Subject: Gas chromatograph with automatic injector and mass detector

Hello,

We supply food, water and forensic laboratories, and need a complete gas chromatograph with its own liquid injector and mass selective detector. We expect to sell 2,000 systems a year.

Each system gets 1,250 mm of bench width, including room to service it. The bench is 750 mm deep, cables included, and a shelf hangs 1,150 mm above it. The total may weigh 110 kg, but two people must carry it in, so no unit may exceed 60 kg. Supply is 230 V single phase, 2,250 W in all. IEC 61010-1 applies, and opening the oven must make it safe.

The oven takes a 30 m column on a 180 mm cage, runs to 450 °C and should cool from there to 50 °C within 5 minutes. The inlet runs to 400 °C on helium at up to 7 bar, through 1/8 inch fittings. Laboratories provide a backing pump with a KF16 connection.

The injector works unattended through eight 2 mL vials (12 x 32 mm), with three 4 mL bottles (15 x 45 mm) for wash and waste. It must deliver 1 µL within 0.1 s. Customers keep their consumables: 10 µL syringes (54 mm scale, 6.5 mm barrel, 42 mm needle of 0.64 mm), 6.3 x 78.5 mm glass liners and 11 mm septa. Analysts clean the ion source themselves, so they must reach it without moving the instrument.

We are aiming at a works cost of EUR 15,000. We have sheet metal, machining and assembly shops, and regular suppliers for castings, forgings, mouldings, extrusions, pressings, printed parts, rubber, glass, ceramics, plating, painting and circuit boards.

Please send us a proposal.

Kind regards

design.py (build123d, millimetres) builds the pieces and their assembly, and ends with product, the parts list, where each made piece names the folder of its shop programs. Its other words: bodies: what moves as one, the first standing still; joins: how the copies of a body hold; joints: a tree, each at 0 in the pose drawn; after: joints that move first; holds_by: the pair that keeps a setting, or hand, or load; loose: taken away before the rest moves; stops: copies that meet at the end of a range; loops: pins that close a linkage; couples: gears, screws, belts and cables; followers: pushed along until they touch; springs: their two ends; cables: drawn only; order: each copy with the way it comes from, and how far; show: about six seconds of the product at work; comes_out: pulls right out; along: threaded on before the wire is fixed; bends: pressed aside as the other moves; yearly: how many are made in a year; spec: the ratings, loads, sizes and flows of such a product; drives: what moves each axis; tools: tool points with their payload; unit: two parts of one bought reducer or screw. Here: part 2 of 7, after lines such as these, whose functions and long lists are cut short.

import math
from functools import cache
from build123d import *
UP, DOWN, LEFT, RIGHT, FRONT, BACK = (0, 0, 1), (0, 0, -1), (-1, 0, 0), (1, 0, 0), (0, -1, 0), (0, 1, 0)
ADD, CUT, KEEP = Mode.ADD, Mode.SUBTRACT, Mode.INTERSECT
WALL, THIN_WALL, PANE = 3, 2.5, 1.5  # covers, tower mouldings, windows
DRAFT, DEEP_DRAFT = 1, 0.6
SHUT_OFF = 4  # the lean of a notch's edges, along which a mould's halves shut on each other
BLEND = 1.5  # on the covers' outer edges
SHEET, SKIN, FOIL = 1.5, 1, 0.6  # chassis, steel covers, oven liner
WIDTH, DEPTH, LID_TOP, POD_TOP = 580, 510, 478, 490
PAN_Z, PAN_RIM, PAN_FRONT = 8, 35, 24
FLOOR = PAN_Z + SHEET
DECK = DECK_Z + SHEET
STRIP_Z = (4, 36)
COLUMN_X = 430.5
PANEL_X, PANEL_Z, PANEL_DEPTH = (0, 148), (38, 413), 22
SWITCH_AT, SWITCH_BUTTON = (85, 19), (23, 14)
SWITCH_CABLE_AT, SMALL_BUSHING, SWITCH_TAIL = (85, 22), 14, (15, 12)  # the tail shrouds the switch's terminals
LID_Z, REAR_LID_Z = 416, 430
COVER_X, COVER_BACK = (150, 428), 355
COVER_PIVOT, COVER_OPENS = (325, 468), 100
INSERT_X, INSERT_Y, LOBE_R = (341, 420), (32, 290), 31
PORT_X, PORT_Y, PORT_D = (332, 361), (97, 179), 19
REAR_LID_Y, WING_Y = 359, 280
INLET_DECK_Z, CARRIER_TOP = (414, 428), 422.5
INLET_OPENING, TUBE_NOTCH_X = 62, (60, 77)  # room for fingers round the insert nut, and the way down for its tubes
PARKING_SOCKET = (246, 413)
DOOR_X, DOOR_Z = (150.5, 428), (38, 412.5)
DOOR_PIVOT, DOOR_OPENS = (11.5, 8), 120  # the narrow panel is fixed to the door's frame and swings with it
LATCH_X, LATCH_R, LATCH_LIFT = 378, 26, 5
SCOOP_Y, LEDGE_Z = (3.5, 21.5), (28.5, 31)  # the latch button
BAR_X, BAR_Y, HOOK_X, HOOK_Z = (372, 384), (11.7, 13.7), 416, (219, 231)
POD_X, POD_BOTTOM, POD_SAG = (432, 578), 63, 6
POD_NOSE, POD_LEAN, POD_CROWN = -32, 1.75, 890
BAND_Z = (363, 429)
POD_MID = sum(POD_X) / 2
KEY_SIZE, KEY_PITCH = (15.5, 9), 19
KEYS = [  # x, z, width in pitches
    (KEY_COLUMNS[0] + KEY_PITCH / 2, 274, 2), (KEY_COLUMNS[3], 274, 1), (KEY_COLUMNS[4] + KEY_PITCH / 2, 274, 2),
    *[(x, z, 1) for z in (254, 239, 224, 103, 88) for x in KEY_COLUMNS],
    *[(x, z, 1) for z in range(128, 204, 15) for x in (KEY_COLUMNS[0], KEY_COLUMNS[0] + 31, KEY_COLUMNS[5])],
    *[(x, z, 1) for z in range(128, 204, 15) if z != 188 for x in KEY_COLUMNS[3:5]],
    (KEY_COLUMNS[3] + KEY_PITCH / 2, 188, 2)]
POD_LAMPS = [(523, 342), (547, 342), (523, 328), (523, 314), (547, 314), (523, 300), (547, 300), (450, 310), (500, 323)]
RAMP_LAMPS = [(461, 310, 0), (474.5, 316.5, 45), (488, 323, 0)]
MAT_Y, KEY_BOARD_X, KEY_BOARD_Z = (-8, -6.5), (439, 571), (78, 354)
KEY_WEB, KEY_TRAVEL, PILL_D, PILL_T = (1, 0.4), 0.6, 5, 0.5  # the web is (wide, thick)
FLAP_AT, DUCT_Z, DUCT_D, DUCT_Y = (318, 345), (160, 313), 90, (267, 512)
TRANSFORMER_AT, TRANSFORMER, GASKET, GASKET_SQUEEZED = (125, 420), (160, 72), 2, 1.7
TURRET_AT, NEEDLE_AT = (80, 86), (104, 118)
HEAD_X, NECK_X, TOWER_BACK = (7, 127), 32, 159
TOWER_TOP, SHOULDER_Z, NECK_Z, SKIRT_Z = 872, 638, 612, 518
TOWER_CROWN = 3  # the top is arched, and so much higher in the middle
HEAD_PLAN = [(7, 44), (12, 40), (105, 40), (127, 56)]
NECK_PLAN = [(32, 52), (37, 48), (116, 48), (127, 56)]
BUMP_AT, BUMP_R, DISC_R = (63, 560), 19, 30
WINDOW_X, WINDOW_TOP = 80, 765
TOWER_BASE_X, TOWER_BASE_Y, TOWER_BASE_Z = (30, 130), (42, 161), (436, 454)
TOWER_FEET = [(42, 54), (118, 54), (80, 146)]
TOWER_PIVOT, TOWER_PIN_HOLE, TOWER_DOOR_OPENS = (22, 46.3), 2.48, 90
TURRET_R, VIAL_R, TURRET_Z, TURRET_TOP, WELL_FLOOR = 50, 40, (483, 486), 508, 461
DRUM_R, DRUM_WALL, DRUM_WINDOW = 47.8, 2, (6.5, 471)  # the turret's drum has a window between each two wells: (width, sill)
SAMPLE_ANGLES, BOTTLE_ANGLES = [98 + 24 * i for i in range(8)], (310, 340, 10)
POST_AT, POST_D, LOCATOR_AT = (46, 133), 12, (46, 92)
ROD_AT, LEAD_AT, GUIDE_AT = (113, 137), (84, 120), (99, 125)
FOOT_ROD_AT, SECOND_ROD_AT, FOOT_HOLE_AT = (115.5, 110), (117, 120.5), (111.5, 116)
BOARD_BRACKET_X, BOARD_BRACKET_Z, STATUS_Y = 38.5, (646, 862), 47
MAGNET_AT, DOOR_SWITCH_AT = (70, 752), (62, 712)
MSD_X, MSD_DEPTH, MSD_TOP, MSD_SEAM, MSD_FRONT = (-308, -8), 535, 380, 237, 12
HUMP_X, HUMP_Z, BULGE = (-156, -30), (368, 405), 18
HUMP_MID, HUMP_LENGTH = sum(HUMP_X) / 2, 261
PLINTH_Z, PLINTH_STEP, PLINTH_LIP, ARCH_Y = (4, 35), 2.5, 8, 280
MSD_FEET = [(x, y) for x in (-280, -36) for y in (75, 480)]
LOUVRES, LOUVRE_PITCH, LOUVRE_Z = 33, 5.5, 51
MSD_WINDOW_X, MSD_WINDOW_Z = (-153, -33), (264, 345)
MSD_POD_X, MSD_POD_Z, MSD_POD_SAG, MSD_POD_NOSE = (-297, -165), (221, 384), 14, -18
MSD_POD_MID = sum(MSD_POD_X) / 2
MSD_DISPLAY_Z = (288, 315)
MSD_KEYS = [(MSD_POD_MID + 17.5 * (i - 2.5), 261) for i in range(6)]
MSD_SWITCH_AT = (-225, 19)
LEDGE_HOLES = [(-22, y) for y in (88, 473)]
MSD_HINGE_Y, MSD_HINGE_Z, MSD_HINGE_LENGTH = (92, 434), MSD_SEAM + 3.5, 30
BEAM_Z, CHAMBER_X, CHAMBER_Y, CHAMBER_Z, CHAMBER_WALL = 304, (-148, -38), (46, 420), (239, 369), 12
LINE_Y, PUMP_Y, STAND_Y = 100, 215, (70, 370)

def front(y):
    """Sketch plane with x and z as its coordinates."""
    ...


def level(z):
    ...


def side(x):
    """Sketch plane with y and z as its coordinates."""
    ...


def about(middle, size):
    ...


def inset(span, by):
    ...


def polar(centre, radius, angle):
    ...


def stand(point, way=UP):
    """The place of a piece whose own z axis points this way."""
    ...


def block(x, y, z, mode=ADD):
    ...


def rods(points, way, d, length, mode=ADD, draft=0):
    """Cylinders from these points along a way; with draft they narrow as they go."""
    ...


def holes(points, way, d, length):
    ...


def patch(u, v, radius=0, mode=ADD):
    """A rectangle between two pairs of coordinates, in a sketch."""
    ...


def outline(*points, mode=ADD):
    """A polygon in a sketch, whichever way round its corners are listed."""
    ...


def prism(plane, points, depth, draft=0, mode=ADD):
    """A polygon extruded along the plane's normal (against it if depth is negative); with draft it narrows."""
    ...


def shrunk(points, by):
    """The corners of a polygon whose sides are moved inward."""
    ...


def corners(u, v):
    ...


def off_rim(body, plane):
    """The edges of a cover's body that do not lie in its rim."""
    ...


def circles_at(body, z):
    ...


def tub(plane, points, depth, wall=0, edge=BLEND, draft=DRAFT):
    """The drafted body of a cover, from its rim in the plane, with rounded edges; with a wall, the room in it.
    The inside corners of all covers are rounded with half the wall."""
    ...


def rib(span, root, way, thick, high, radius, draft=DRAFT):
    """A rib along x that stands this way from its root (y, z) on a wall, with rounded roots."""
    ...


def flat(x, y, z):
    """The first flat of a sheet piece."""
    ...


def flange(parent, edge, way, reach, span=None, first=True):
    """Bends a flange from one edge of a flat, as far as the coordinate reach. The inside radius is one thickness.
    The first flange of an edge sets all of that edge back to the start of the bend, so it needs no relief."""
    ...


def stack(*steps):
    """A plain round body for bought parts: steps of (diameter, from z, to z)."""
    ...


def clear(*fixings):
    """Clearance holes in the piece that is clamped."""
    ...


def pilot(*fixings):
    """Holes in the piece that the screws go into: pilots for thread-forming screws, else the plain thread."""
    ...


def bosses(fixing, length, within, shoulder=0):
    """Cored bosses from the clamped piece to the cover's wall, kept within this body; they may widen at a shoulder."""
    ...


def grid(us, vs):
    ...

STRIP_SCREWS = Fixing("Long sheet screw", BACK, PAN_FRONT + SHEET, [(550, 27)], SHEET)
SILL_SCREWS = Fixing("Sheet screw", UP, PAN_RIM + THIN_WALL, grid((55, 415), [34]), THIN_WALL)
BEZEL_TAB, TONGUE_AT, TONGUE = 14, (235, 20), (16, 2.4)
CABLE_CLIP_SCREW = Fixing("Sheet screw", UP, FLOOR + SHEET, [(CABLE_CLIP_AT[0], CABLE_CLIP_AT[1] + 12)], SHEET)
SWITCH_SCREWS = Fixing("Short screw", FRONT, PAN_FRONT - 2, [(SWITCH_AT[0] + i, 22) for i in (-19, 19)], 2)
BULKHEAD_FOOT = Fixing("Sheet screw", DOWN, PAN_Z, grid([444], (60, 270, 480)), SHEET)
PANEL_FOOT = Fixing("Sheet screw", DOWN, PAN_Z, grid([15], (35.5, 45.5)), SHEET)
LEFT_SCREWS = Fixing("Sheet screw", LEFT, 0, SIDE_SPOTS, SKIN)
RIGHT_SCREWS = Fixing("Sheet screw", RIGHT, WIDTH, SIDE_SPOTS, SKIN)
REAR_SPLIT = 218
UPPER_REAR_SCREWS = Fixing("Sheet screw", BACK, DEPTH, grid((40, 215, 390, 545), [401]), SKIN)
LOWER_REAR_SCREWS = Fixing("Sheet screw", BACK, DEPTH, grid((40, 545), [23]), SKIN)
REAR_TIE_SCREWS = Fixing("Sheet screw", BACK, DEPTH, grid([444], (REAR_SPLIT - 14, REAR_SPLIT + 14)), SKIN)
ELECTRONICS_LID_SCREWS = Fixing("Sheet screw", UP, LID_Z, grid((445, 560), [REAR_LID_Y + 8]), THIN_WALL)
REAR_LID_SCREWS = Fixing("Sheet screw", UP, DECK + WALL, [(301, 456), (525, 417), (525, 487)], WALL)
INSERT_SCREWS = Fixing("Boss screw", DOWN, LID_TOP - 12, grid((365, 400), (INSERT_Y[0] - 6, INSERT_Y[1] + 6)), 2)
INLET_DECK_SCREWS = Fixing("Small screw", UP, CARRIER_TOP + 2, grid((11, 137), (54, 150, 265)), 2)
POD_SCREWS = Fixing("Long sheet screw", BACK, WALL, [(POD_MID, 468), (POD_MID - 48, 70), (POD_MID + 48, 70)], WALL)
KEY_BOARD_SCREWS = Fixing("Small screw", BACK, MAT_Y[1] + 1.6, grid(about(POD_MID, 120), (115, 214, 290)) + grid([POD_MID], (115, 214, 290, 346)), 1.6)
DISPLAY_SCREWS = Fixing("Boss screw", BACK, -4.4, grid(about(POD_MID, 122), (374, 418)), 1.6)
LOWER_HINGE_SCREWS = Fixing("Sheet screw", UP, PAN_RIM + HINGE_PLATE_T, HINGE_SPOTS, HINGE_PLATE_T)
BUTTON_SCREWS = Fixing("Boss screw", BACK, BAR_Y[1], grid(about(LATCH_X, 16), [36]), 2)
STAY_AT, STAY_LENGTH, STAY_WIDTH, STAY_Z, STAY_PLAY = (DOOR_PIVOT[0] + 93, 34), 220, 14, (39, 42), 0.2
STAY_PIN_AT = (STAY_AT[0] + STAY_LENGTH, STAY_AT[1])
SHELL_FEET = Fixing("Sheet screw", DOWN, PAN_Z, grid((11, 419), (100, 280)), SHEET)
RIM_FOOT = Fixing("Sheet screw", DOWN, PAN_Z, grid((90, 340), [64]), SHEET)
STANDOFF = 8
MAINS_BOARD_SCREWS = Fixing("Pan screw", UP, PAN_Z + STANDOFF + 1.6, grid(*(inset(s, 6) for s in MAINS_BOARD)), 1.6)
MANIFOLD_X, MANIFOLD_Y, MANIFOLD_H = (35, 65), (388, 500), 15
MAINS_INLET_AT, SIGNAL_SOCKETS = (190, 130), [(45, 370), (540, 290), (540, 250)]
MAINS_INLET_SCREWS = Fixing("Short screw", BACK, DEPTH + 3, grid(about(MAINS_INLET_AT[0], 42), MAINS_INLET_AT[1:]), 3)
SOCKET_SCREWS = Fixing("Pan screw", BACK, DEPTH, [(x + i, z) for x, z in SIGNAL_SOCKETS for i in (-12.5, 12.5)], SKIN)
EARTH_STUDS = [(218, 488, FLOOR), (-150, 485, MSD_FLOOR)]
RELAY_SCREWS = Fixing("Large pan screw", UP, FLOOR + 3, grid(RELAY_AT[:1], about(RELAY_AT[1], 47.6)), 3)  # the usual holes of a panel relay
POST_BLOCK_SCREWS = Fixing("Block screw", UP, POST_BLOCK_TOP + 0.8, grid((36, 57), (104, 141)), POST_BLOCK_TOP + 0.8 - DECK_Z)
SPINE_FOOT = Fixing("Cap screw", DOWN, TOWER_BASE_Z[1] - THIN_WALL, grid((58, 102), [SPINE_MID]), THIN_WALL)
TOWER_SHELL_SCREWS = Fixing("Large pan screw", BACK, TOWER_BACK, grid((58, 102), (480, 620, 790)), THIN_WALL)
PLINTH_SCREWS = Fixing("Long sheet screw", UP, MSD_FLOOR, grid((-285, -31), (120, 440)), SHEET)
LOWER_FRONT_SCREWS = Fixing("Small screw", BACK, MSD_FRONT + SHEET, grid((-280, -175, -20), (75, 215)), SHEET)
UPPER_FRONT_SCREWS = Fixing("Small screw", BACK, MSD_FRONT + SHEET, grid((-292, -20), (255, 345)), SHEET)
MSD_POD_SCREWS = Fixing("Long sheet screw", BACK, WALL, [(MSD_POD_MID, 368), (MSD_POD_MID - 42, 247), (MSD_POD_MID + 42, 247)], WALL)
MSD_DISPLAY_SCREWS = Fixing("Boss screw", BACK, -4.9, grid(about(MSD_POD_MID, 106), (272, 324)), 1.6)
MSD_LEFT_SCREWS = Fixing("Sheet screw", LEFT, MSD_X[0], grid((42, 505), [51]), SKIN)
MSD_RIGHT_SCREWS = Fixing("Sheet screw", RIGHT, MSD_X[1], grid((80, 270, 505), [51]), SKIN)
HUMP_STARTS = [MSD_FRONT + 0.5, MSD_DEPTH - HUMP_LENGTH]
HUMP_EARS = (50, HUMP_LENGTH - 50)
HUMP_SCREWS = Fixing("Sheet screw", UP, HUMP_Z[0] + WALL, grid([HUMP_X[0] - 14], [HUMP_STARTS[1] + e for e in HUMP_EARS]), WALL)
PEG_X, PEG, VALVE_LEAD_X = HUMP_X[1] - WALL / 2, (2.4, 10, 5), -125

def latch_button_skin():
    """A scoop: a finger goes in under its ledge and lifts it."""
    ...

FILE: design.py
def make_latch_button():
    inside, back = SCOOP_Y[0] + THIN_WALL, SCOOP_Y[1]
    with BuildPart() as button:
        add(latch_button_skin())
        prism(side(LATCH_X - LATCH_R), [(inside, 45), (inside, LEDGE_Z[1] + 0.3), (back, LEDGE_Z[1]), (back, 45)], 2 * LATCH_R, mode=CUT)
        rods(BUTTON_SCREWS.points(2), FRONT, 6, BAR_Y[0] - inside, draft=-DRAFT)
        pilot(BUTTON_SCREWS)
    return button.part


def pod_body(wall=0):
    """The pod's front is crowned across and leans back; its lower edge hangs in an arc."""
    rise = math.tan(math.radians(POD_LEAN))
    half = (POD_X[1] - POD_X[0]) / 2
    sag_r = (half ** 2 + POD_SAG ** 2) / (2 * POD_SAG)
    with BuildPart() as body:
        prism(front(0), shrunk(corners(POD_X, (POD_BOTTOM - 20, POD_TOP)), wall), 40, DRAFT)
        rods([(POD_MID, 0, POD_BOTTOM - POD_SAG + sag_r)], FRONT, 2 * (sag_r - wall), 40, KEEP, DRAFT)
        with Locations(Pos(POD_MID, POD_NOSE + POD_CROWN / math.cos(math.atan(rise)), POD_BOTTOM) * Rot(-POD_LEAN, 0, 0)):
            Cylinder(POD_CROWN - wall, 3 * POD_TOP, rotation=(0, 0, 90), mode=KEEP)
        if not wall:
            fillet(body.faces().sort_by(Axis.Y)[0].edges(), BLEND)
    return body.part


def pod_room():
    with BuildPart() as room:
        add(pod_body(WALL - 0.1))
        fillet(off_rim(room, front(0)), WALL / 2)
    return room.part


def window_seat():
    with BuildPart() as seat:
        add(pod_body(PANE))
        fillet(seat.faces().sort_by(Axis.Y)[0].edges(), PANE / 2)
    return seat.part


def display_band(gap=0):
    with BuildPart() as band:
        prism(front(-40), corners(inset(POD_X, -10), inset(BAND_Z, gap - 0.3)), -40, DRAFT)
    return band.part


def pod_skin():
    with BuildPart() as body:
        add(pod_body())
        add(display_band() - window_seat(), mode=CUT)
    return body.part


def key_outlines(keys, gap):
    for x, z, pitches in keys:
        patch(about(x, KEY_SIZE[0] + (pitches - 1) * KEY_PITCH + 2 * gap), about(z, KEY_SIZE[1] + 2 * gap), 1.5 + gap)


def make_pod():
    with BuildPart() as pod:
        add(pod_skin())
        add(pod_room(), mode=CUT)
        for fixing in (POD_SCREWS, DISPLAY_SCREWS):
            bosses(fixing, 35, pod_body(WALL - 0.1))
        bosses(KEY_BOARD_SCREWS, 35, pod_body(WALL - 0.1), MAT_Y[1] - MAT_Y[0])  # their shoulders hold the key mat
        with BuildSketch(front(-9)):
            key_outlines(KEYS, 0.3)
            patch(about(POD_MID, 108), inset(BAND_Z, 14), 1)
            with Locations(*POD_LAMPS):
                Circle(1.3)
            for x, z, angle in RAMP_LAMPS:
                with Locations((x, z)):
                    SlotOverall(11, 1.8, rotation=angle)
        extrude(amount=30, mode=CUT)
    return pod.part


def make_display_window():
    with BuildPart() as window:
        add(pod_body())
        add(window_seat(), mode=CUT)
        add(display_band(0.2), mode=KEEP)
    return window.part


def key_top(x, z):
    """Keys stand 1.5 proud of the pod's front."""
    return round(POD_NOSE + (z - POD_BOTTOM) * math.tan(math.radians(POD_LEAN)) + (x - POD_MID) ** 2 / (2 * POD_CROWN) - 1.5, 1)


def key_pills(keys):
    """The carbon pills lie in the mould, and cure onto the keys' undersides."""
    pill = solid_of((PILL_D, 0, PILL_T))
    return [stand((x, MAT_Y[1] - KEY_TRAVEL, z), FRONT) * pill for x, z, *_ in keys]


def key_hollows(outlines):
    """Each key hangs in a thin web, with its contact pill clear of the board."""
    deep = MAT_Y[1] - MAT_Y[0] - KEY_WEB[1]
    with BuildSketch(front(MAT_Y[1])) as hollows:
        outlines(KEY_WEB[0])
    extrude(hollows.sketch, deep, mode=CUT)


def make_key_mat():
    with BuildPart() as mat:
        block(KEY_BOARD_X, MAT_Y, (KEY_BOARD_Z[0], 296))
        keys = []
        for x, z, pitches in KEYS:
            with BuildSketch(front(MAT_Y[0]), mode=Mode.PRIVATE) as key:
                key_outlines([(x, z, pitches)], 0)
            keys.append(extrude(key.sketch, MAT_Y[0] - key_top(x, z), mode=Mode.PRIVATE))
        add(keys)
        key_hollows(lambda gap: key_outlines(KEYS, gap))
        holes(KEY_BOARD_SCREWS.points(), FRONT, 6, 4)
    return mat.part


def top_cover_skin(wall=0):
    with BuildPart() as body:
        add(tub(level(LID_Z), corners(COVER_X, (0, COVER_BACK + 20)), LID_TOP - LID_Z, wall))
        block(inset(COVER_X, -20), (-20, COVER_BACK), (LID_Z - 1, LID_TOP + 1), KEEP)
    return body.part


def insert_outline(gap):
    patch(inset(INSERT_X, gap), inset(INSERT_Y, gap))
    with Locations(*[(sum(PORT_X) / 2, y) for y in PORT_Y]):
        Circle(LOBE_R + gap, mode=CUT)


def finger_scoop():
    """The shallow hollow in the top cover's lip."""
    with BuildPart() as scoop:
        rods([(LATCH_X - 4, -4, LID_Z + 11)], BACK, 44, 5.8, draft=25)
    return scoop.part


COVER_PIN_HOLE = 5.7
COVER_HEEL = [(COVER_PIVOT[0] + 10, LID_Z), (COVER_BACK + 5, LID_Z), (COVER_BACK, LID_Z + 10)]  # cut off, to clear the deck as it opens
COVER_PIN_HOLES = [((COVER_X[0], *COVER_PIVOT), RIGHT), ((COVER_X[1], *COVER_PIVOT), LEFT)]


def cover_heel(reach=1):
    with BuildPart() as heel:
        prism(side(COVER_X[0] - reach), COVER_HEEL, COVER_X[1] - COVER_X[0] + 2 * reach)
    return heel.part


def top_cover_moulding():
    with BuildPart() as cover:
        add(top_cover_skin())
        add(top_cover_skin(WALL), mode=CUT)
        bosses(INSERT_SCREWS, 8, top_cover_skin(WALL))
        with BuildSketch(level(LID_TOP)):
            insert_outline(-0.3)
            with Locations(*grid(PORT_X, PORT_Y)):
                Circle(PORT_D / 2)
        extrude(amount=-WALL, mode=CUT)
        add(finger_scoop(), mode=CUT)
        add(cover_heel(), mode=CUT)
    return cover.part


def make_top_cover():
    with BuildPart() as cover:
        add(top_cover_moulding())
        for point, way in COVER_PIN_HOLES:
            holes([point], way, COVER_PIN_HOLE, 5)
    return cover.part


GATE_TAB = (14, 3)  # a hidden tab takes the gate, whose vestige then stands clear of the seam: (wide, high)


def cover_insert_skin():
    with BuildPart() as body:
        with BuildSketch(level(LID_TOP)):
            insert_outline(0)
        extrude(amount=-THIN_WALL)
        for x, y in INSERT_SCREWS.spots:  # legs and ears
            edge, way = (INSERT_Y[0], -1) if y < INSERT_Y[0] else (INSERT_Y[1], 1)
            low, high, tip = INSERT_SCREWS.seat, LID_TOP - THIN_WALL, y + way * 5
            leg = [(edge, high), (edge + way * 0.2, low + 2), (tip, low + 2), (tip, low), (edge - way * 1.8, low), (edge - way * 2, high)]
            prism(side(x - 6), leg, 12)
        edge, under = INSERT_X[1], LID_TOP - THIN_WALL
        tab = [(edge, under), (edge + 0.1, under - GATE_TAB[1]), (edge - THIN_WALL + 0.1, under - GATE_TAB[1]), (edge - THIN_WALL, under)]
        prism(front((sum(INSERT_Y) + GATE_TAB[0]) / 2), tab, GATE_TAB[0])
    return body.part


def make_cover_insert():
    with BuildPart() as insert:
        add(cover_insert_skin())
        clear(INSERT_SCREWS)
    return insert.part


def electronics_lid_skin(wall=0):
    return tub(level(LID_Z), corners((COLUMN_X, WIDTH), (PAN_FRONT + 0.5, REAR_LID_Y - 1)), LID_TOP - LID_Z, wall)


def make_electronics_lid():
    with BuildPart() as lid:
        add(electronics_lid_skin())
        add(electronics_lid_skin(WALL), mode=CUT)
        for y in (80, 280):  # pads, on which the top cover closes
            block((COVER_X[1] - WALL, COLUMN_X + WALL), about(y, 20), (DECK, LID_Z))
        for x, y in ELECTRONICS_LID_SCREWS.spots:  # ears
            block(about(x, 14), (REAR_LID_Y - 1 - WALL, y + 7), (DECK, LID_Z))
        clear(ELECTRONICS_LID_SCREWS)
    return lid.part


def rear_lid_body(wall=0):
    shape = [(0, WING_Y), (PANEL_X[1], WING_Y), (PANEL_X[1], REAR_LID_Y), (WIDTH, REAR_LID_Y), (WIDTH, DEPTH), (0, DEPTH)]
    with BuildPart() as body:
        prism(level(REAR_LID_Z), shrunk(shape, wall), LID_TOP - REAR_LID_Z - wall, DRAFT)
        slope = [(WING_Y - 5, 440), (WING_Y + wall, 450), (WING_Y + 12 + wall, LID_TOP + 2), (WING_Y - 5, LID_TOP + 2)]
        prism(side(-1), slope, PANEL_X[1] + 2, mode=CUT)
        if wall:
            fillet(off_rim(body, level(REAR_LID_Z)), wall / 2)
    return body.part


def rear_lid_wells(wall=0):
    with BuildPart() as wells:
        rods(REAR_LID_SCREWS.points(wall), UP, 11 + 2 * wall, LID_TOP - REAR_LID_SCREWS.seat + 0.01 * (not wall), draft=-DRAFT)
    return wells.part


GAS_NOTCH_AT, GAS_NOTCH_R = (435, REAR_LID_Z + 4), 14.8


def gas_line_notch(reach=1):
    """An arch in the lid's left wall, and so far out from it."""
    (y, z), lean = GAS_NOTCH_AT, math.radians(SHUT_OFF)
    foot = GAS_NOTCH_R / math.cos(lean) + (z - REAR_LID_Z) * math.tan(lean)
    with BuildPart() as notch:
        with BuildSketch(side(-reach)):
            with BuildLine():
                arch = CenterArc(GAS_NOTCH_AT, GAS_NOTCH_R, SHUT_OFF, 180 - 2 * SHUT_OFF)
                Polyline(arch @ 1, (y - foot, REAR_LID_Z), (y + foot, REAR_LID_Z), arch @ 0)
            make_face()
        extrude(amount=reach + 2 * WALL)
    return notch.part


def make_pneumatics_lid():
    with BuildPart() as lid:
        add(rear_lid_body())
        add(rear_lid_body(WALL), mode=CUT)
        add(rear_lid_wells(WALL))
        fillet(circles_at(lid, LID_TOP - WALL), WALL / 2)
        add(rear_lid_wells(), mode=CUT)
        clear(REAR_LID_SCREWS)
        with BuildSketch(level(LID_TOP)):
            with Locations(*grid((23, 33), [380])):
                SlotOverall(60, 4, rotation=90)
            with Locations(PARKING_SOCKET):
                Circle(5)
        extrude(amount=-WALL, mode=CUT)
        add(gas_line_notch(), mode=CUT)
    return lid.part


def inlet_deck_skin(wall=0):
    return tub(level(INLET_DECK_Z[0]), corners(PANEL_X, (0, WING_Y - 1)), INLET_DECK_Z[1] - INLET_DECK_Z[0], wall, edge=1)


def inlet_deck_wells():
    with BuildPart() as wells:
        rods(INLET_DECK_SCREWS.points(), UP, 6.5, 4, draft=-2)
        rods([(NEEDLE_AT[0], 215, INLET_DECK_Z[1] - 0.8)], UP, 36, 1)  # blank for a second inlet
    return wells.part


def inlet_deck_notches():
    with BuildPart() as notches:
        prism(level(INLET_DECK_Z[1]), corners(TUBE_NOTCH_X, (WING_Y - 30, WING_Y + 2)), INLET_DECK_Z[0] - INLET_DECK_Z[1], -SHUT_OFF)
        prism(level(INLET_DECK_Z[0]), corners((36, 116), (WING_Y - 8, WING_Y + 2)), 11, SHUT_OFF)  # tubes and wires
    return notches.part


def make_inlet_deck():
    with BuildPart() as deck:
        add(inlet_deck_skin())
        add(inlet_deck_skin(THIN_WALL), mode=CUT)
        rods(INLET_DECK_SCREWS.points(2), UP, 10.5, 3.5, draft=-2)
        add(inlet_deck_wells(), mode=CUT)
        clear(INLET_DECK_SCREWS)
        holes([(*NEEDLE_AT, INLET_DECK_Z[1])], DOWN, INLET_OPENING, THIN_WALL)
        add(inlet_deck_notches(), mode=CUT)
        for spots, d in (([POST_AT], POST_D + 3), ([LOCATOR_AT], 9), (POST_BLOCK_SCREWS.spots, 10)):  # under the tower
            holes([(*p, INLET_DECK_Z[1]) for p in spots], DOWN, d, THIN_WALL)
    return deck.part


def side_cover(x, inward, top, step_y, fixing, front_lip):
    cover = flat(x, (PAN_FRONT + 0.5, DEPTH), (STRIP_Z[0] + 2, REAR_LID_Z))
    reach = x[inward[0] < 0] + 12 * inward[0]
    if front_lip:
        flange(cover, FRONT, inward, reach, (40, 386))
    flange(cover, BACK, inward, reach, (PAN_Z, REAR_LID_Z - 1))
    block(x, (PAN_FRONT, step_y), (top, REAR_LID_Z), CUT)
    clear(fixing)


def make_left_cover():
    with BuildPart() as cover:
        side_cover((0, SKIN), RIGHT, PANEL_Z[1], WING_Y, LEFT_SCREWS, False)
        holes([(0, LINE_Y, BEAM_Z)], RIGHT, 44, SKIN)
    return cover.part


VENT_PITCH, VENT_SLOT, VENT_ROWS = 14, (34, 5), (62, 355)


def make_right_cover():
    with BuildPart() as cover:
        side_cover((WIDTH - SKIN, WIDTH), LEFT, LID_Z, REAR_LID_Y - 0.5, RIGHT_SCREWS, True)
        with BuildSketch(side(WIDTH)):
            with Locations(*grid([275], VENT_ROWS)), GridLocations(VENT_PITCH, 0, 28, 1):
                SlotOverall(*VENT_SLOT, rotation=90)
        extrude(amount=-SKIN, mode=CUT)
    return cover.part


def make_upper_rear_cover():
    with BuildPart() as cover:
        block((13, WIDTH - 13), (DEPTH - SKIN, DEPTH), (REAR_SPLIT + 0.5, REAR_LID_Z))
        with BuildSketch(front(DEPTH)):
            with Locations((FLAP_AT[0], DUCT_Z[1])):
                Circle(DUCT_D / 2 + 1)
            with Locations((160, 290)), GridLocations(VENT_PITCH, 44, 14, 3):
                SlotOverall(*VENT_SLOT, rotation=90)
            for x, z in SIGNAL_SOCKETS:
                patch(about(x, 18), about(z, 10.5), 2)  # D-sub 9 cut-out
            patch((17, sum(MANIFOLD_X) / 2 + 9), (DECK - 1, REAR_LID_Z + 2), 2)  # gas supply and vents
        extrude(amount=SKIN, mode=CUT)
        clear(UPPER_REAR_SCREWS, REAR_TIE_SCREWS, SOCKET_SCREWS)
    return cover.part


def make_lower_rear_cover():
    with BuildPart() as cover:
        block((13, WIDTH - 13), (DEPTH - SKIN, DEPTH), (STRIP_Z[0] + 2, REAR_SPLIT - 0.5))
        with BuildSketch(front(DEPTH)):
            with Locations((FLAP_AT[0], DUCT_Z[0])):
                Circle(DUCT_D / 2 + 1)
            with Locations((85, 130), (510, 130)), GridLocations(VENT_PITCH, 44, 6, 2):
                SlotOverall(*VENT_SLOT, rotation=90)
            patch(about(MAINS_INLET_AT[0], 32.5), about(MAINS_INLET_AT[1], 24.5), 2)  # IEC C20 cut-out
        extrude(amount=SKIN, mode=CUT)
        clear(LOWER_REAR_SCREWS, REAR_TIE_SCREWS)
        pilot(MAINS_INLET_SCREWS)
    return cover.part


# ---------------------------------------------------------------- Tower covers
@cache
def tower_face(shift=0, reach=5):
    """All that lies behind the tower's faceted front, with that front moved back by shift, and so far round the tower."""
    with BuildPart() as body:
        sections = []
        for z, plan in ((TOWER_BASE_Z[1] - reach, NECK_PLAN), (NECK_Z, NECK_PLAN), (SHOULDER_Z, HEAD_PLAN), (TOWER_TOP + reach, HEAD_PLAN)):
            with BuildSketch(level(z), mode=Mode.PRIVATE) as section:
                left, right = plan[0], plan[-1]
                ends = [(left[0] - 5, left[1] + 4), *plan[1:-1], (right[0] + 5.5, right[1] + 4)]
                ends = [(ends[0][0] - reach, ends[0][1]), *ends, (ends[-1][0] + reach, ends[-1][1])]
                outline(*[(x, y + shift) for x, y in ends], (ends[-1][0], TOWER_BACK + reach), (ends[0][0], TOWER_BACK + reach))
            sections.append(section.sketch)
        loft(sections, ruled=True)
        neck, high = NECK_PLAN[1][1] + shift, 5  # the swelling in front of the turret motor
        rods([(BUMP_AT[0], neck, BUMP_AT[1])], FRONT, 2 * BUMP_R, high, draft=40)
        slope = high * math.tan(math.radians(40))
        ridge = [(BUMP_AT[0] - BUMP_R, neck), (BUMP_AT[0] - BUMP_R + slope, neck - high), (BUMP_AT[0] + BUMP_R - slope, neck - high),
                 (BUMP_AT[0] + BUMP_R, neck)]
        prism(level(BUMP_AT[1]), ridge, SHOULDER_Z - BUMP_AT[1])
    return body.part


CROWN_R = (((HEAD_X[1] - HEAD_X[0]) / 2) ** 2 + TOWER_CROWN ** 2) / (2 * TOWER_CROWN)
CROWN_AT = (sum(HEAD_X) / 2, TOWER_TOP + TOWER_CROWN - CROWN_R)
TOWER_RIM = HEAD_PLAN[1][1] - 4


def tower_body(bottom, wall=0):
    """The tower as it is drawn from the mould, to the rear; with a wall, the room in it."""
    start, top = TOWER_RIM, TOWER_TOP + 2 * TOWER_CROWN
    shape = [(HEAD_X[0], top), (HEAD_X[0], SHOULDER_Z), (NECK_X, NECK_Z), (NECK_X, bottom), (HEAD_X[1], bottom), (HEAD_X[1], top)]
    with BuildPart() as body:
        prism(front(start), shrunk(shape, wall), start - TOWER_BACK + wall, DEEP_DRAFT)
        rods([(CROWN_AT[0], start, CROWN_AT[1])], BACK, 2 * (CROWN_R - wall), TOWER_BACK - start, KEEP, DEEP_DRAFT)
        if wall:
            fillet([e for e in off_rim(body, front(start)) if e.center().Z > bottom + 2 * wall], wall / 2)
        else:
            fillet([e for e in off_rim(body, front(start)) if all(abs(v.Z - NECK_Z) < 1 for v in e.vertices())], THIN_WALL / 2)
    return body.part


def tower_shell_skin():
    with BuildPart() as body:
        add(tower_body(TOWER_BASE_Z[1] - 1.3))
        prism(front(0), corners((0, 140), (TOWER_BASE_Z[1] - 10, TOWER_BASE_Z[1])), -TOWER_BACK - 5, mode=CUT)
    return body.part


def window_edge(reach=13):
    with BuildPart() as room:
        prism(front(TOWER_RIM), corners((110, HEAD_X[1] + reach), (SKIRT_Z - 10, TOWER_TOP - THIN_WALL - 0.1)), TOWER_RIM - 59, DRAFT)
    return room.part


def tower_underside():
    with BuildPart() as room:
        prism(front(TOWER_RIM), corners((0, 140), (TOWER_BASE_Z[1] - 20, SKIRT_Z + 1)), TOWER_RIM - 114, DRAFT)  # room for the turret
        prism(side(NECK_X - 5), [(113, 450), (TOWER_BACK + 1, 450), (TOWER_BACK + 1, TOWER_BASE_Z[1]), (113, TOWER_BASE_Z[1] + 0.6)], 105)
        prism(front(100), corners((20, 45), (TOWER_BASE_Z[1] - 20, 480)), -30, DRAFT)  # the cable's exit
    return room.part


def make_tower_shell():
    with BuildPart() as shell:
        add(tower_shell_skin())
        add(tower_body(TOWER_BASE_Z[1] - 20, THIN_WALL), mode=CUT)
        add(tower_face(), mode=KEEP)
        add([window_edge(), tower_underside()], mode=CUT)
        prism(front(TOWER_RIM), corners((15, 23), (625, 633)), TOWER_RIM - 47, DRAFT, CUT)  # room for the door's swing
        clear(TOWER_SHELL_SCREWS)
    return shell.part


def tower_front(layer, shape):
    """The layer (from, to) behind the tower's front, within an outline."""
    with BuildPart() as part:
        extrude(shape, 40)
        add(tower_face(layer[0]), mode=KEEP)
        add(tower_face(layer[1]), mode=CUT)
    return part.part


def window_outline(grown=0):
    with BuildSketch(front(75)) as shape:
        outline((WINDOW_X - grown, WINDOW_TOP + grown), (WINDOW_X - grown, BUMP_AT[1]), (49 - grown, BUMP_AT[1] - 20), (49 - grown, SKIRT_Z),
                (HEAD_X[1], SKIRT_Z), (HEAD_X[1], WINDOW_TOP + grown))
        with Locations(BUMP_AT):
            Circle(DISC_R - grown, mode=CUT)
    return shape.sketch


TOWER_LUGS = [(BOARD_BRACKET_Z[0] + SHEET + 0.1, UP), (BOARD_BRACKET_Z[1] + 0.1, UP)]


def tower_door_moulding():
    with BuildSketch(front(75)) as shape:
        top, gap = TOWER_TOP + TOWER_CROWN, 4.2
        outline((HEAD_X[0] + gap, top), (HEAD_X[0] + gap, SHOULDER_Z + 4.5), (NECK_X + gap - 0.8, NECK_Z + 3.5), (NECK_X + gap - 0.8, SKIRT_Z),
                (HEAD_X[1], SKIRT_Z), (HEAD_X[1], top))
        with Locations(CROWN_AT):
            Circle(CROWN_R - THIN_WALL - 1.2, mode=KEEP)
    with BuildPart() as door:
        add(tower_front((0, THIN_WALL), shape.sketch))
        extrude(window_outline(0.2), 40, mode=CUT)
        inside = HEAD_PLAN[1][1] + THIN_WALL
        for z, _ in TOWER_LUGS:  # hinge lugs and the magnet's boss
            prism(front(inside), corners(about(TOWER_PIVOT[0], 8), (z, z + 4)), -7.5, DEEP_DRAFT)
        rods([(MAGNET_AT[0], inside, MAGNET_AT[1])], BACK, 9.6, STATUS_Y - inside - 0.3, draft=DRAFT)
        holes([(MAGNET_AT[0], STATUS_Y - 3, MAGNET_AT[1])], BACK, 6.1, 3)
        holes([(MAGNET_AT[0], inside, MAGNET_AT[1])], BACK, 4, 3)
    return door.part


def make_tower_door():
    with BuildPart() as door:
        add(tower_door_moulding())
        holes([(*TOWER_PIVOT, z - 1) for z, _ in TOWER_LUGS], UP, TOWER_PIN_HOLE, 6)
    return door.part


def make_tower_window():
    with BuildPart() as window:
        add(tower_front((0, THIN_WALL), window_outline()))
        with BuildSketch(front(75)) as lap:  # the lap behind the door
            add(window_outline(4).moved(front(75).location.inverse()))
            add(window_outline(-3).moved(front(75).location.inverse()), mode=CUT)
            patch((HEAD_X[1] - 5, HEAD_X[1] + 5), (SKIRT_Z, TOWER_TOP), mode=CUT)
        add(tower_front((THIN_WALL, THIN_WALL + 1.4), lap.sketch))
    return window.part

def tower_base_skin(wall=0):
    x, y = TOWER_BASE_X, TOWER_BASE_Y
    shape = [(x[0], y[0] + 4), (sum(x) / 2 - 20, y[0]), (sum(x) / 2 + 20, y[0]), (x[1], y[0] + 4), (x[1], y[1]), (x[0], y[1])]
    with BuildPart() as body:
        if not wall:  # the round step under the turret
            rods([(*TURRET_AT, TOWER_BASE_Z[1])], UP, 84, WALL, draft=5)
            rods([(*TURRET_AT, TOWER_BASE_Z[1])], UP, 80, WALL, CUT, -5)
            rods([(*FOOT_HOLE_AT, TOWER_BASE_Z[1])], UP, 30, WALL, CUT, -5)
        add(tub(level(TOWER_BASE_Z[0]), shape, TOWER_BASE_Z[1] - TOWER_BASE_Z[0], wall, edge=1))
    return body.part


def make_tower_base():
    under = TOWER_BASE_Z[1] - THIN_WALL
    with BuildPart() as base:
        add(tower_base_skin())
        add(tower_base_skin(THIN_WALL), mode=CUT)
        rods([(*p, under) for p in TOWER_FEET], DOWN, 10, under - TOWER_BASE_Z[0], draft=DRAFT)
        rods([(*p, TOWER_BASE_Z[0]) for p in TOWER_FEET], UP, 5.1, under - TOWER_BASE_Z[0], CUT, DEEP_DRAFT)
        rods([(*ROD_AT, under)], DOWN, 13, 9, draft=DRAFT)
        rods([(*ROD_AT, under - 9)], UP, 8.05, 9 + THIN_WALL, CUT, -DEEP_DRAFT)
        for spot, d in ((POST_AT, POST_D), (LOCATOR_AT, 6)):  # sockets for the post and the pin that sets the tower's heading
            rods([(*spot, under)], DOWN, d + 5.4, 10, draft=DRAFT)
            rods([(*spot, TOWER_BASE_Z[1])], DOWN, d + 0.2, 10 + THIN_WALL, CUT, -DEEP_DRAFT)
        holes([(*FOOT_HOLE_AT, under)], UP, 28, THIN_WALL)
        holes([(*TURRET_AT, under)], UP, 12, THIN_WALL)  # the driver's way to the turret's screw
        clear(SPINE_FOOT)
    return base.part


WELLS = [(polar((0, 0), VIAL_R, a), 12.4) for a in SAMPLE_ANGLES] + [(polar((0, 0), VIAL_R, a), 15.4) for a in BOTTLE_ANGLES]


TURRET_COVE = 1  # in its inside corners, and on the heels of the vials


def turret_wells():
    """Wells for 12 x 32 vials and 15 x 45 bottles."""
    with BuildPart() as wells:
        for spot, d in WELLS:
            rods([(*spot, WELL_FLOOR)], UP, d, TURRET_Z[1] - WELL_FLOOR, draft=-DEEP_DRAFT)
        fillet(circles_at(wells, WELL_FLOOR), TURRET_COVE)
    return wells.part


BETWEEN_WELLS = [a + (b - a) % 360 / 2 for row in (SAMPLE_ANGLES, BOTTLE_ANGLES) for a, b in zip(row, row[1:])]


def turret_drum():
    deep = TURRET_Z[0] - WELL_FLOOR + THIN_WALL
    with BuildPart() as drum:
        rods([(0, 0, TURRET_Z[0])], DOWN, 2 * DRUM_R, deep, draft=DEEP_DRAFT)
        rods([(0, 0, TURRET_Z[0])], DOWN, 2 * (DRUM_R - DRUM_WALL - 0.3), deep, CUT, -DEEP_DRAFT)
        for a, b in ((SAMPLE_ANGLES[-1], BOTTLE_ANGLES[0]), (BOTTLE_ANGLES[-1], SAMPLE_ANGLES[0])):
            prism(level(TURRET_Z[0]), [(0, 0), polar((0, 0), 2 * TURRET_R, a), polar((0, 0), 2 * TURRET_R, b)], -deep, mode=CUT)
    return drum.part


def turret_windows():
    # The mould's pins reach them through slots in the turret's top, and lean to shut on the core
    (wide, sill), across = DRUM_WINDOW, (DRUM_R - DRUM_WALL - 1.2, DRUM_R + 0.8)
    with BuildPart() as windows:
        for angle in BETWEEN_WELLS:
            prism(level(TURRET_Z[1]).rotated((0, 0, angle)), corners(across, about(0, wide)), sill - TURRET_Z[1], 3)
    return windows.part


def turret_plan():
    Circle(TURRET_R)
    outline((0, 0), polar((0, 0), 70, 25), polar((0, 0), 70, 83), mode=CUT)  # the needle's gap
    Circle(27)


def turret_skin():
    with BuildPart() as body:
        with BuildSketch(level(TURRET_Z[0])):
            turret_plan()
        extrude(amount=WALL)
        rods([(0, 0, TURRET_Z[1])], UP, 52, TURRET_TOP - TURRET_Z[1], draft=12)
        fillet(circles_at(body, TURRET_Z[1]), TURRET_COVE)
    return body.part


def turret_cups(cove=0):
    """The walls of the wells and the webs between them; with a cove, their rounded roots inside the drum."""
    deep = TURRET_Z[0] - WELL_FLOOR + THIN_WALL
    with BuildPart() as cups:
        for spot, d in WELLS:
            rods([(*spot, TURRET_Z[0])], DOWN, d + 4.5, deep, draft=DEEP_DRAFT)
        for middle in BETWEEN_WELLS:
            web = [polar((0, 0), VIAL_R + r, middle + turn) for r, turn in ((-5, -6), (3.5, -6), (3.5, 6), (-5, 6))]
            prism(level(TURRET_Z[0]), web, -deep, DEEP_DRAFT)
        if cove:
            stack((3 * TURRET_R, *TURRET_Z))
            fillet([e for w in cups.faces().filter_by(Plane.XY).sort_by(Axis.Z)[-2].inner_wires() for e in w.edges()], cove)
            with BuildSketch(level(TURRET_Z[0] - 2 * cove)):
                turret_plan()
                Circle(VIAL_R + 3, mode=KEEP)
                Circle(VIAL_R - 12, mode=CUT)
            extrude(amount=3 * cove, mode=KEEP)
    return cups.part


def make_turret():
    with BuildPart() as turret:
        add(turret_skin())
        rods([(0, 0, TURRET_Z[0])], UP, 48.2, TURRET_TOP - TURRET_Z[0] - THIN_WALL, CUT, 12)
        fillet(circles_at(turret, TURRET_TOP - THIN_WALL), TURRET_COVE)
        add([turret_cups(), turret_cups(TURRET_COVE)])
        add(turret_drum())
        add([turret_wells(), turret_windows()], mode=CUT)
        with BuildSketch(level(TURRET_TOP)):
            Circle(3.05)
            patch((2.55, 4), (-4, 4), mode=CUT)
        extrude(amount=-THIN_WALL, mode=CUT)
    return turret.part


# ---------------------------------------------------------------- Detector covers
BULGE_R = (((HUMP_X[1] - HUMP_X[0]) / 2) ** 2 + BULGE ** 2) / (2 * BULGE)


def bulge_plan(shift=0):
    patch((MSD_X[0] - 5, MSD_X[1] + 5), (shift, MSD_FRONT + 5))
    with Locations((HUMP_MID, BULGE_R - BULGE + shift)):
        Circle(BULGE_R)


def bulged(shape, wall=0, shift=None):
    """A front cover of the detector: this outline, with the bulge standing out of it."""
    with BuildPart() as body:
        with BuildSketch():
            bulge_plan(wall if shift is None else shift)
        extrude(amount=HUMP_Z[1] + 5)
        prism(front(MSD_FRONT), shrunk(shape, wall), MSD_FRONT + BULGE + 1, DRAFT, KEEP)
        if wall:
            fillet([e for e in off_rim(body, front(MSD_FRONT)) if min(abs(e.center().X - x) for x in HUMP_X) > 0.1], wall / 2)
        elif shift is None:
            fillet([e for e in body.edges() if abs(e.center().Y) < 0.1 and min(abs(e.center().X - x) for x in MSD_X) < 1], BLEND)
    return body.part


def lower_front_skin(wall=0):
    return bulged(corners(MSD_X, (PLINTH_Z[1] + 2, MSD_SEAM - 1)), wall)


def make_lower_front():
    with BuildPart() as cover:
        add(lower_front_skin())
        add(lower_front_skin(WALL), mode=CUT)
        with BuildSketch(front(WALL)):
            with Locations(*[(HUMP_MID, LOUVRE_Z + LOUVRE_PITCH * i) for i in range(LOUVRES)]):
                Rectangle(HUMP_X[1] - HUMP_X[0] + 1, 2.2)
        extrude(amount=BULGE + 2 * WALL, mode=CUT)
        with BuildPart(mode=Mode.PRIVATE) as ribs:
            for x in about(HUMP_MID, 50):
                prism(front(-BULGE), corners(about(x, 2.4), (PLINTH_Z[1], MSD_SEAM)), -13, DRAFT)
            add(lower_front_skin(WALL), mode=KEEP)
        add(ribs.part)
        bosses(LOWER_FRONT_SCREWS, MSD_FRONT, lower_front_skin(WALL))
    return cover.part


UPPER_FRONT = [(MSD_X[0], MSD_SEAM + 1), (MSD_X[1], MSD_SEAM + 1), (MSD_X[1], MSD_TOP - 2), (HUMP_X[1], MSD_TOP - 2),
               (HUMP_X[1], HUMP_Z[1]), (HUMP_X[0], HUMP_Z[1]), (HUMP_X[0], MSD_TOP), (MSD_X[0], MSD_TOP)]


def msd_pane(gap=0):
    with BuildPart() as pane:
        block(inset(MSD_WINDOW_X, gap), (-BULGE - 5, 5), inset(MSD_WINDOW_Z, gap))
        add(bulged(UPPER_FRONT, shift=PANE), mode=CUT)
    return pane.part


# The pane's gate lies on a tab behind its left end, which goes first into a slot of the front
PANE_TAB_X, PANE_TAB_Z = about(MSD_WINDOW_X[0] + 0.2 + PANE / 2, PANE), about(sum(MSD_WINDOW_Z) / 2, GATE_TAB[0])


def upper_front_skin():
    with BuildPart() as body:
        add(bulged(UPPER_FRONT))
        add(msd_pane(), mode=CUT)
        with Locations(Pos(HUMP_MID, -BULGE - 8, HUMP_Z[1] - 1.8) * Rot(3, 0, 0)):  # finger hollow
            Cylinder(24, 5, align=(Align.CENTER, Align.CENTER, Align.MIN), mode=CUT)
    return body.part


def make_upper_front():
    with BuildPart() as cover:
        add(upper_front_skin())
        add(bulged(UPPER_FRONT, WALL), mode=CUT)
        bosses(UPPER_FRONT_SCREWS, MSD_FRONT, bulged(UPPER_FRONT, WALL))
        block(about(HUMP_MID, 79), (-BULGE - 1, 0), inset(MSD_WINDOW_Z, 3), CUT)
        block(about(MSD_POD_MID, 50), (0, WALL), (280, 320), CUT)  # ribbon to the display
        for left, y in ((MSD_WINDOW_X[0], -PANE - 0.5), (MSD_WINDOW_X[0] - 0.8, 0)):  # the slot widens behind the skin
            block((left, PANE_TAB_X[1] + 0.4), (y, WALL), inset(PANE_TAB_Z, -0.4), CUT)
        clear(MSD_POD_SCREWS)
    return cover.part


def make_detector_window():
    with BuildPart() as window:
        add(msd_pane(0.2))
        add(bulged(UPPER_FRONT), mode=KEEP)
        (left, right), back = PANE_TAB_X, GATE_TAB[1]
        tab = [(left, -PANE), (left - 0.05, back), (right - 0.1, back), (right, -PANE)]
        prism(level(PANE_TAB_Z[0]), tab, GATE_TAB[0])
    return window.part


def msd_pod_skin(wall=0):
    half = (MSD_POD_X[1] - MSD_POD_X[0]) / 2
    sag_r = (half ** 2 + MSD_POD_SAG ** 2) / (2 * MSD_POD_SAG)
    with BuildPart() as body:
        prism(front(0), shrunk(corners(MSD_POD_X, (MSD_POD_Z[0] - 30, MSD_POD_Z[1])), wall), 25, DRAFT)
        rods([(MSD_POD_MID, 0, MSD_POD_Z[0] - MSD_POD_SAG + sag_r)], FRONT, 2 * (sag_r - wall), 25, KEEP, DRAFT)
        with Locations((MSD_POD_MID, MSD_POD_NOSE + POD_CROWN, 0)):
            Cylinder(POD_CROWN - wall, 3 * MSD_TOP, rotation=(0, 0, 90), mode=KEEP)
        if wall:
            fillet(off_rim(body, front(0)), WALL / 2)
        else:
            fillet(body.faces().sort_by(Axis.Y)[0].edges(), BLEND)
            prism(front(MSD_POD_NOSE), corners(about(MSD_POD_MID, 99), inset(MSD_DISPLAY_Z, -4)), -2, 60, CUT)  # the bevel round the display
    return body.part


def msd_key_outlines(gap):
    for x, z in MSD_KEYS:
        patch(about(x, 14 + 2 * gap), about(z, 8 + 2 * gap), 1.5 + gap)


KEY_RIB = (100, 1.6)  # (long, thick)


def make_detector_pod():
    with BuildPart() as pod:
        add(msd_pod_skin())
        add(msd_pod_skin(WALL - 0.1), mode=CUT)
        for fixing in (MSD_POD_SCREWS, MSD_DISPLAY_SCREWS):
            bosses(fixing, 20, msd_pod_skin(WALL - 0.1))
        with BuildPart(mode=Mode.PRIVATE) as ribs:  # they hold the key strip on its contacts
            for z in about(MSD_KEYS[0][1], 12):
                prism(front(-8), corners(about(MSD_POD_MID, KEY_RIB[0]), about(z, KEY_RIB[1])), 9, -DRAFT)
            add(msd_pod_skin(WALL - 0.1), mode=KEEP)
        add(ribs.part)
        roots = [e for e in pod.edges() if abs(e.length - KEY_RIB[0]) < 1 and e.center().Y < -10]
        fillet(roots, WALL / 4)
        with BuildSketch(front(-8)):
            msd_key_outlines(0.3)
            patch(about(MSD_POD_MID, 91), MSD_DISPLAY_Z)
        extrude(amount=15, mode=CUT)
    return pod.part


def make_detector_keys():
    with BuildPart() as keys:
        block(about(MSD_POD_MID, 108), MAT_Y, about(MSD_KEYS[0][1], 14))
        with BuildSketch(front(MAT_Y[0])):
            msd_key_outlines(0)
        extrude(amount=-MSD_POD_NOSE - 7)
        key_hollows(msd_key_outlines)
    return keys.part


def hump_skin(wall=0):
    with BuildPart() as body:
        add(tub(level(HUMP_Z[0]), corners(HUMP_X, (-20, HUMP_LENGTH)), HUMP_Z[1] - HUMP_Z[0], wall))
        block(inset(HUMP_X, -20), (0, HUMP_LENGTH + 20), inset(HUMP_Z, -1), KEEP)
    return body.part


def hump_shell():
    with BuildPart() as shell:
        add(hump_skin())
        add(hump_skin(WALL), mode=CUT)
        prism(level(HUMP_Z[0]), corners(inset(HUMP_X, 5), about(HUMP_LENGTH, 12)), 2.5, mode=CUT)  # clears the chamber
    return shell.part


def valve_lead_notch():
    """For the calibration valve's wires."""
    with BuildPart() as notch:
        prism(level(HUMP_Z[0]), corners(about(VALVE_LEAD_X, 12), about(HUMP_LENGTH, 12)), 10, 3)
    return notch.part


def make_valve_cover():
    """It lies on the rail and the right side, and lifts off the vent valve and the calibration vial by hand."""
    with BuildPart() as cover:
        add(hump_shell())
        for y in HUMP_EARS:  # pegs, in slots of the right side
            prism(level(HUMP_Z[0]), corners(about(PEG_X, PEG[0]), about(y, PEG[1])), -PEG[2], 3)
        add(valve_lead_notch(), mode=CUT)
    return cover.part


def make_analyser_cover():
    with BuildPart() as cover:
        add(hump_shell())
        for y in HUMP_EARS:
            block((HUMP_X[0] - 22, HUMP_X[0] + 1), about(y, 20), (HUMP_Z[0], HUMP_Z[0] + WALL))
        holes([(HUMP_SCREWS.spots[0][0], y, HUMP_Z[0]) for y in HUMP_EARS], UP, HUMP_SCREWS.clearance, WALL)
    return cover.part


def plinth_skin(wall=0):
    high = PLINTH_Z[1] - PLINTH_Z[0]
    with BuildPart() as body:
        rods([(HUMP_MID, BULGE_R - BULGE, PLINTH_Z[0])], UP, 2 * (BULGE_R - wall), high - wall, draft=DRAFT)  # it follows the bulge
        block(MSD_X, (-BULGE, 2 * WALL), PLINTH_Z, KEEP)
        prism(level(PLINTH_Z[0]), shrunk(corners(MSD_X, (0, MSD_DEPTH)), wall), high - wall, DRAFT)
        for x in MSD_X:  # the sides step back over their arches
            prism(level(PLINTH_Z[1]), corners(about(x, 2 * (PLINTH_STEP + wall)), about(ARCH_Y, 330 + 2 * wall)), -high, DRAFT, CUT)
        if wall:
            upright = [e for e in off_rim(body, level(PLINTH_Z[0])) if min(abs(e.center().X - x) for x in inset(MSD_X, wall)) < 1]
            fillet({*body.faces().sort_by(Axis.Z)[-1].edges(), *upright}, wall / 2)
    return body.part


def plinth_wells(wall=0):
    with BuildPart() as wells:
        rods([(*p, PAN_Z + WALL - wall) for p in MSD_FEET], UP, 18 + 2 * wall, PLINTH_Z[1] - PAN_Z - WALL, draft=-2)
        if not wall:
            fillet(circles_at(wells, PAN_Z + WALL), WALL / 2)
    return wells.part


def switch_opening():
    with BuildPart() as opening:
        block(about(MSD_SWITCH_AT[0], SWITCH_BUTTON[0] + 1), (-1, 4), about(MSD_SWITCH_AT[1], SWITCH_BUTTON[1] + 1))
    return opening.part


def plinth_mouth():
    """Under its lip the bulge is open."""
    with BuildPart() as mouth:
        prism(level(PLINTH_Z[0]), corners(inset(HUMP_X, 1.5), (-BULGE - 3, 5)), PLINTH_Z[1] - PLINTH_Z[0] - PLINTH_LIP, SHUT_OFF)
    return mouth.part


def plinth_arches(reach=1):
    """Arches to lift it by; those at the sides reach so far out."""
    with BuildPart() as arches:
        for start, way, chord, rise in (((HUMP_MID, -1), BACK, 118, 16), ((MSD_X[0] - reach, ARCH_Y), RIGHT, 300, 20),
                                        ((MSD_X[1] + reach, ARCH_Y), LEFT, 300, 20)):
            radius = ((chord / 2) ** 2 + rise ** 2) / (2 * rise)
            rods([(*start, PLINTH_Z[0] + rise - radius)], way, 2 * radius, 7 + reach * abs(way[0]))
        block(inset(MSD_X, -reach), (-1, MSD_DEPTH), PLINTH_Z, KEEP)
    return arches.part


def make_plinth():
    with BuildPart() as plinth:
        add(plinth_skin())
        add(plinth_skin(WALL), mode=CUT)
        add(plinth_mouth(), mode=CUT)
        under = PLINTH_Z[1] - WALL
        with BuildPart(mode=Mode.PRIVATE) as front_wall:  # it stands back under the bulge
            rib(inset(HUMP_X, -2), (WALL, under), DOWN, WALL, under - PLINTH_Z[0], WALL / 2, DEEP_DRAFT)
            add(plinth_skin(), mode=KEEP)
        add(front_wall.part)
        add(plinth_wells(WALL))
        fillet(circles_at(plinth, under), WALL / 2)
        add(plinth_wells(), mode=CUT)
        rods(PLINTH_SCREWS.points(SHEET + WALL), DOWN, 9, 12.5, draft=DRAFT)
        pilot(PLINTH_SCREWS)
        with BuildSketch(level(PLINTH_Z[1])):
            patch((-266, -52), (16, MSD_DEPTH - 9), 5)
        extrude(amount=-WALL, mode=CUT)
        add(plinth_arches(), mode=CUT)
        add(switch_opening(), mode=CUT)
    return plinth.part


def make_detector_side():
    with BuildPart() as cover:
        wall = flat((MSD_X[0], MSD_X[0] + SKIN), (MSD_FRONT + 0.5, MSD_DEPTH), (PLINTH_Z[1] + 2, MSD_SEAM + 1))
        flange(wall, BACK, RIGHT, MSD_X[0] + 22)
        flange(wall, UP, RIGHT, MSD_X[0] + 12, (40, MSD_DEPTH - 30))
        clear(MSD_LEFT_SCREWS)
    return cover.part


def make_detector_top():
    with BuildPart() as cover:
        wall = flat((MSD_X[0], MSD_X[0] + SKIN), (MSD_FRONT + 0.5, MSD_DEPTH), (MSD_SEAM + 2.5, MSD_TOP))
        flange(wall, UP, RIGHT, HUMP_X[0] - 0.5, (MSD_FRONT + 0.5, MSD_DEPTH - 2.5))
        flange(wall, BACK, RIGHT, MSD_X[0] + 22, (MSD_SEAM + 2.5, MSD_TOP - 3))
        for y in MSD_HINGE_Y:  # for the hinges' knuckles
            block((MSD_X[0], MSD_X[0] + SKIN), about(y, MSD_HINGE_LENGTH + 2), (MSD_SEAM, MSD_SEAM + 6.5), CUT)
        with BuildSketch(level(MSD_TOP)):
            with Locations((-205, 236)):
                SlotOverall(56, 9)
        extrude(amount=-SKIN, mode=CUT)
    return cover.part


def make_detector_right_side():
    with BuildPart() as cover:
        wall = flat((MSD_X[1] - SKIN, MSD_X[1]), (MSD_FRONT + 0.5, MSD_DEPTH), (PLINTH_Z[1] + 2, HUMP_Z[0]))
        flange(wall, UP, LEFT, HUMP_X[1] - 5, (MSD_FRONT + 3, MSD_DEPTH - 4))
        flange(wall, BACK, LEFT, MSD_X[1] - 12)
        holes([(MSD_X[1], LINE_Y, BEAM_Z)], LEFT, 44, SKIN)
        holes([(*p, HUMP_Z[0]) for p in LEDGE_HOLES], DOWN, 7, SKIN)
        for y in HUMP_EARS:  # for the valve cover's pegs
            block(about(PEG_X, PEG[0] + 0.4), about(HUMP_STARTS[0] + y, PEG[1] + 0.6), (HUMP_Z[0] - SKIN, HUMP_Z[0]), CUT)
        clear(MSD_RIGHT_SCREWS)
    return cover.part


# ---------------------------------------------------------------- Chassis, all
def standoff_holes(fixing):
    holes(fixing.points(fixing.grip), fixing.inward, 4.2, STANDOFF)


def clinch_holes(fixing):
    """For M4 clinch nuts."""
    holes(fixing.points(fixing.grip), fixing.inward, 5.4, SHEET)


def make_base_pan():
    with BuildPart() as pan:
        floor = flat((SKIN, WIDTH - SKIN), (PAN_FRONT, DEPTH - SKIN), (PAN_Z, FLOOR))
        for edge in (LEFT, RIGHT, BACK):
            flange(floor, edge, UP, PAN_RIM)
        lip = flange(floor, FRONT, UP, PAN_RIM)
        flange(lip, UP, BACK, 42, (lip[0][0], DOOR_X[1] - 3))  # the sill: it carries the lower hinge and covers the mains switch
        clear(STRIP_SCREWS, BULKHEAD_FOOT, PANEL_FOOT, SHELL_FEET, RIM_FOOT)
        pilot(LEFT_SCREWS, RIGHT_SCREWS, LOWER_REAR_SCREWS, LOWER_HINGE_SCREWS, SWITCH_SCREWS, SILL_SCREWS, CABLE_CLIP_SCREW)
        block(about(TONGUE_AT[0], TONGUE[0] + 1), (PAN_FRONT, PAN_FRONT + SHEET), about(TONGUE_AT[1], TONGUE[1]), CUT)
        with BuildSketch(level(PAN_RIM)):
            two_eyes((stay_pin_x(DOOR_OPENS) + STAY_PLAY, STAY_AT[1]), (STAY_PIN_AT[0] + 5, STAY_AT[1]), STAY_PIN_D / 2 + STAY_PLAY)
        extrude(amount=-SHEET, mode=CUT)
        holes(EARTH_STUDS[:1], DOWN, 4, SHEET)
        clinch_holes(RELAY_SCREWS)
        standoff_holes(MAINS_BOARD_SCREWS)
        holes([(*TRANSFORMER_AT, PAN_Z)], UP, 9, SHEET)
        holes([(SWITCH_CABLE_AT[0], PAN_FRONT, SWITCH_CABLE_AT[1])], BACK, SWITCH_TAIL[0] + 0.5, SHEET)
    return pan.part
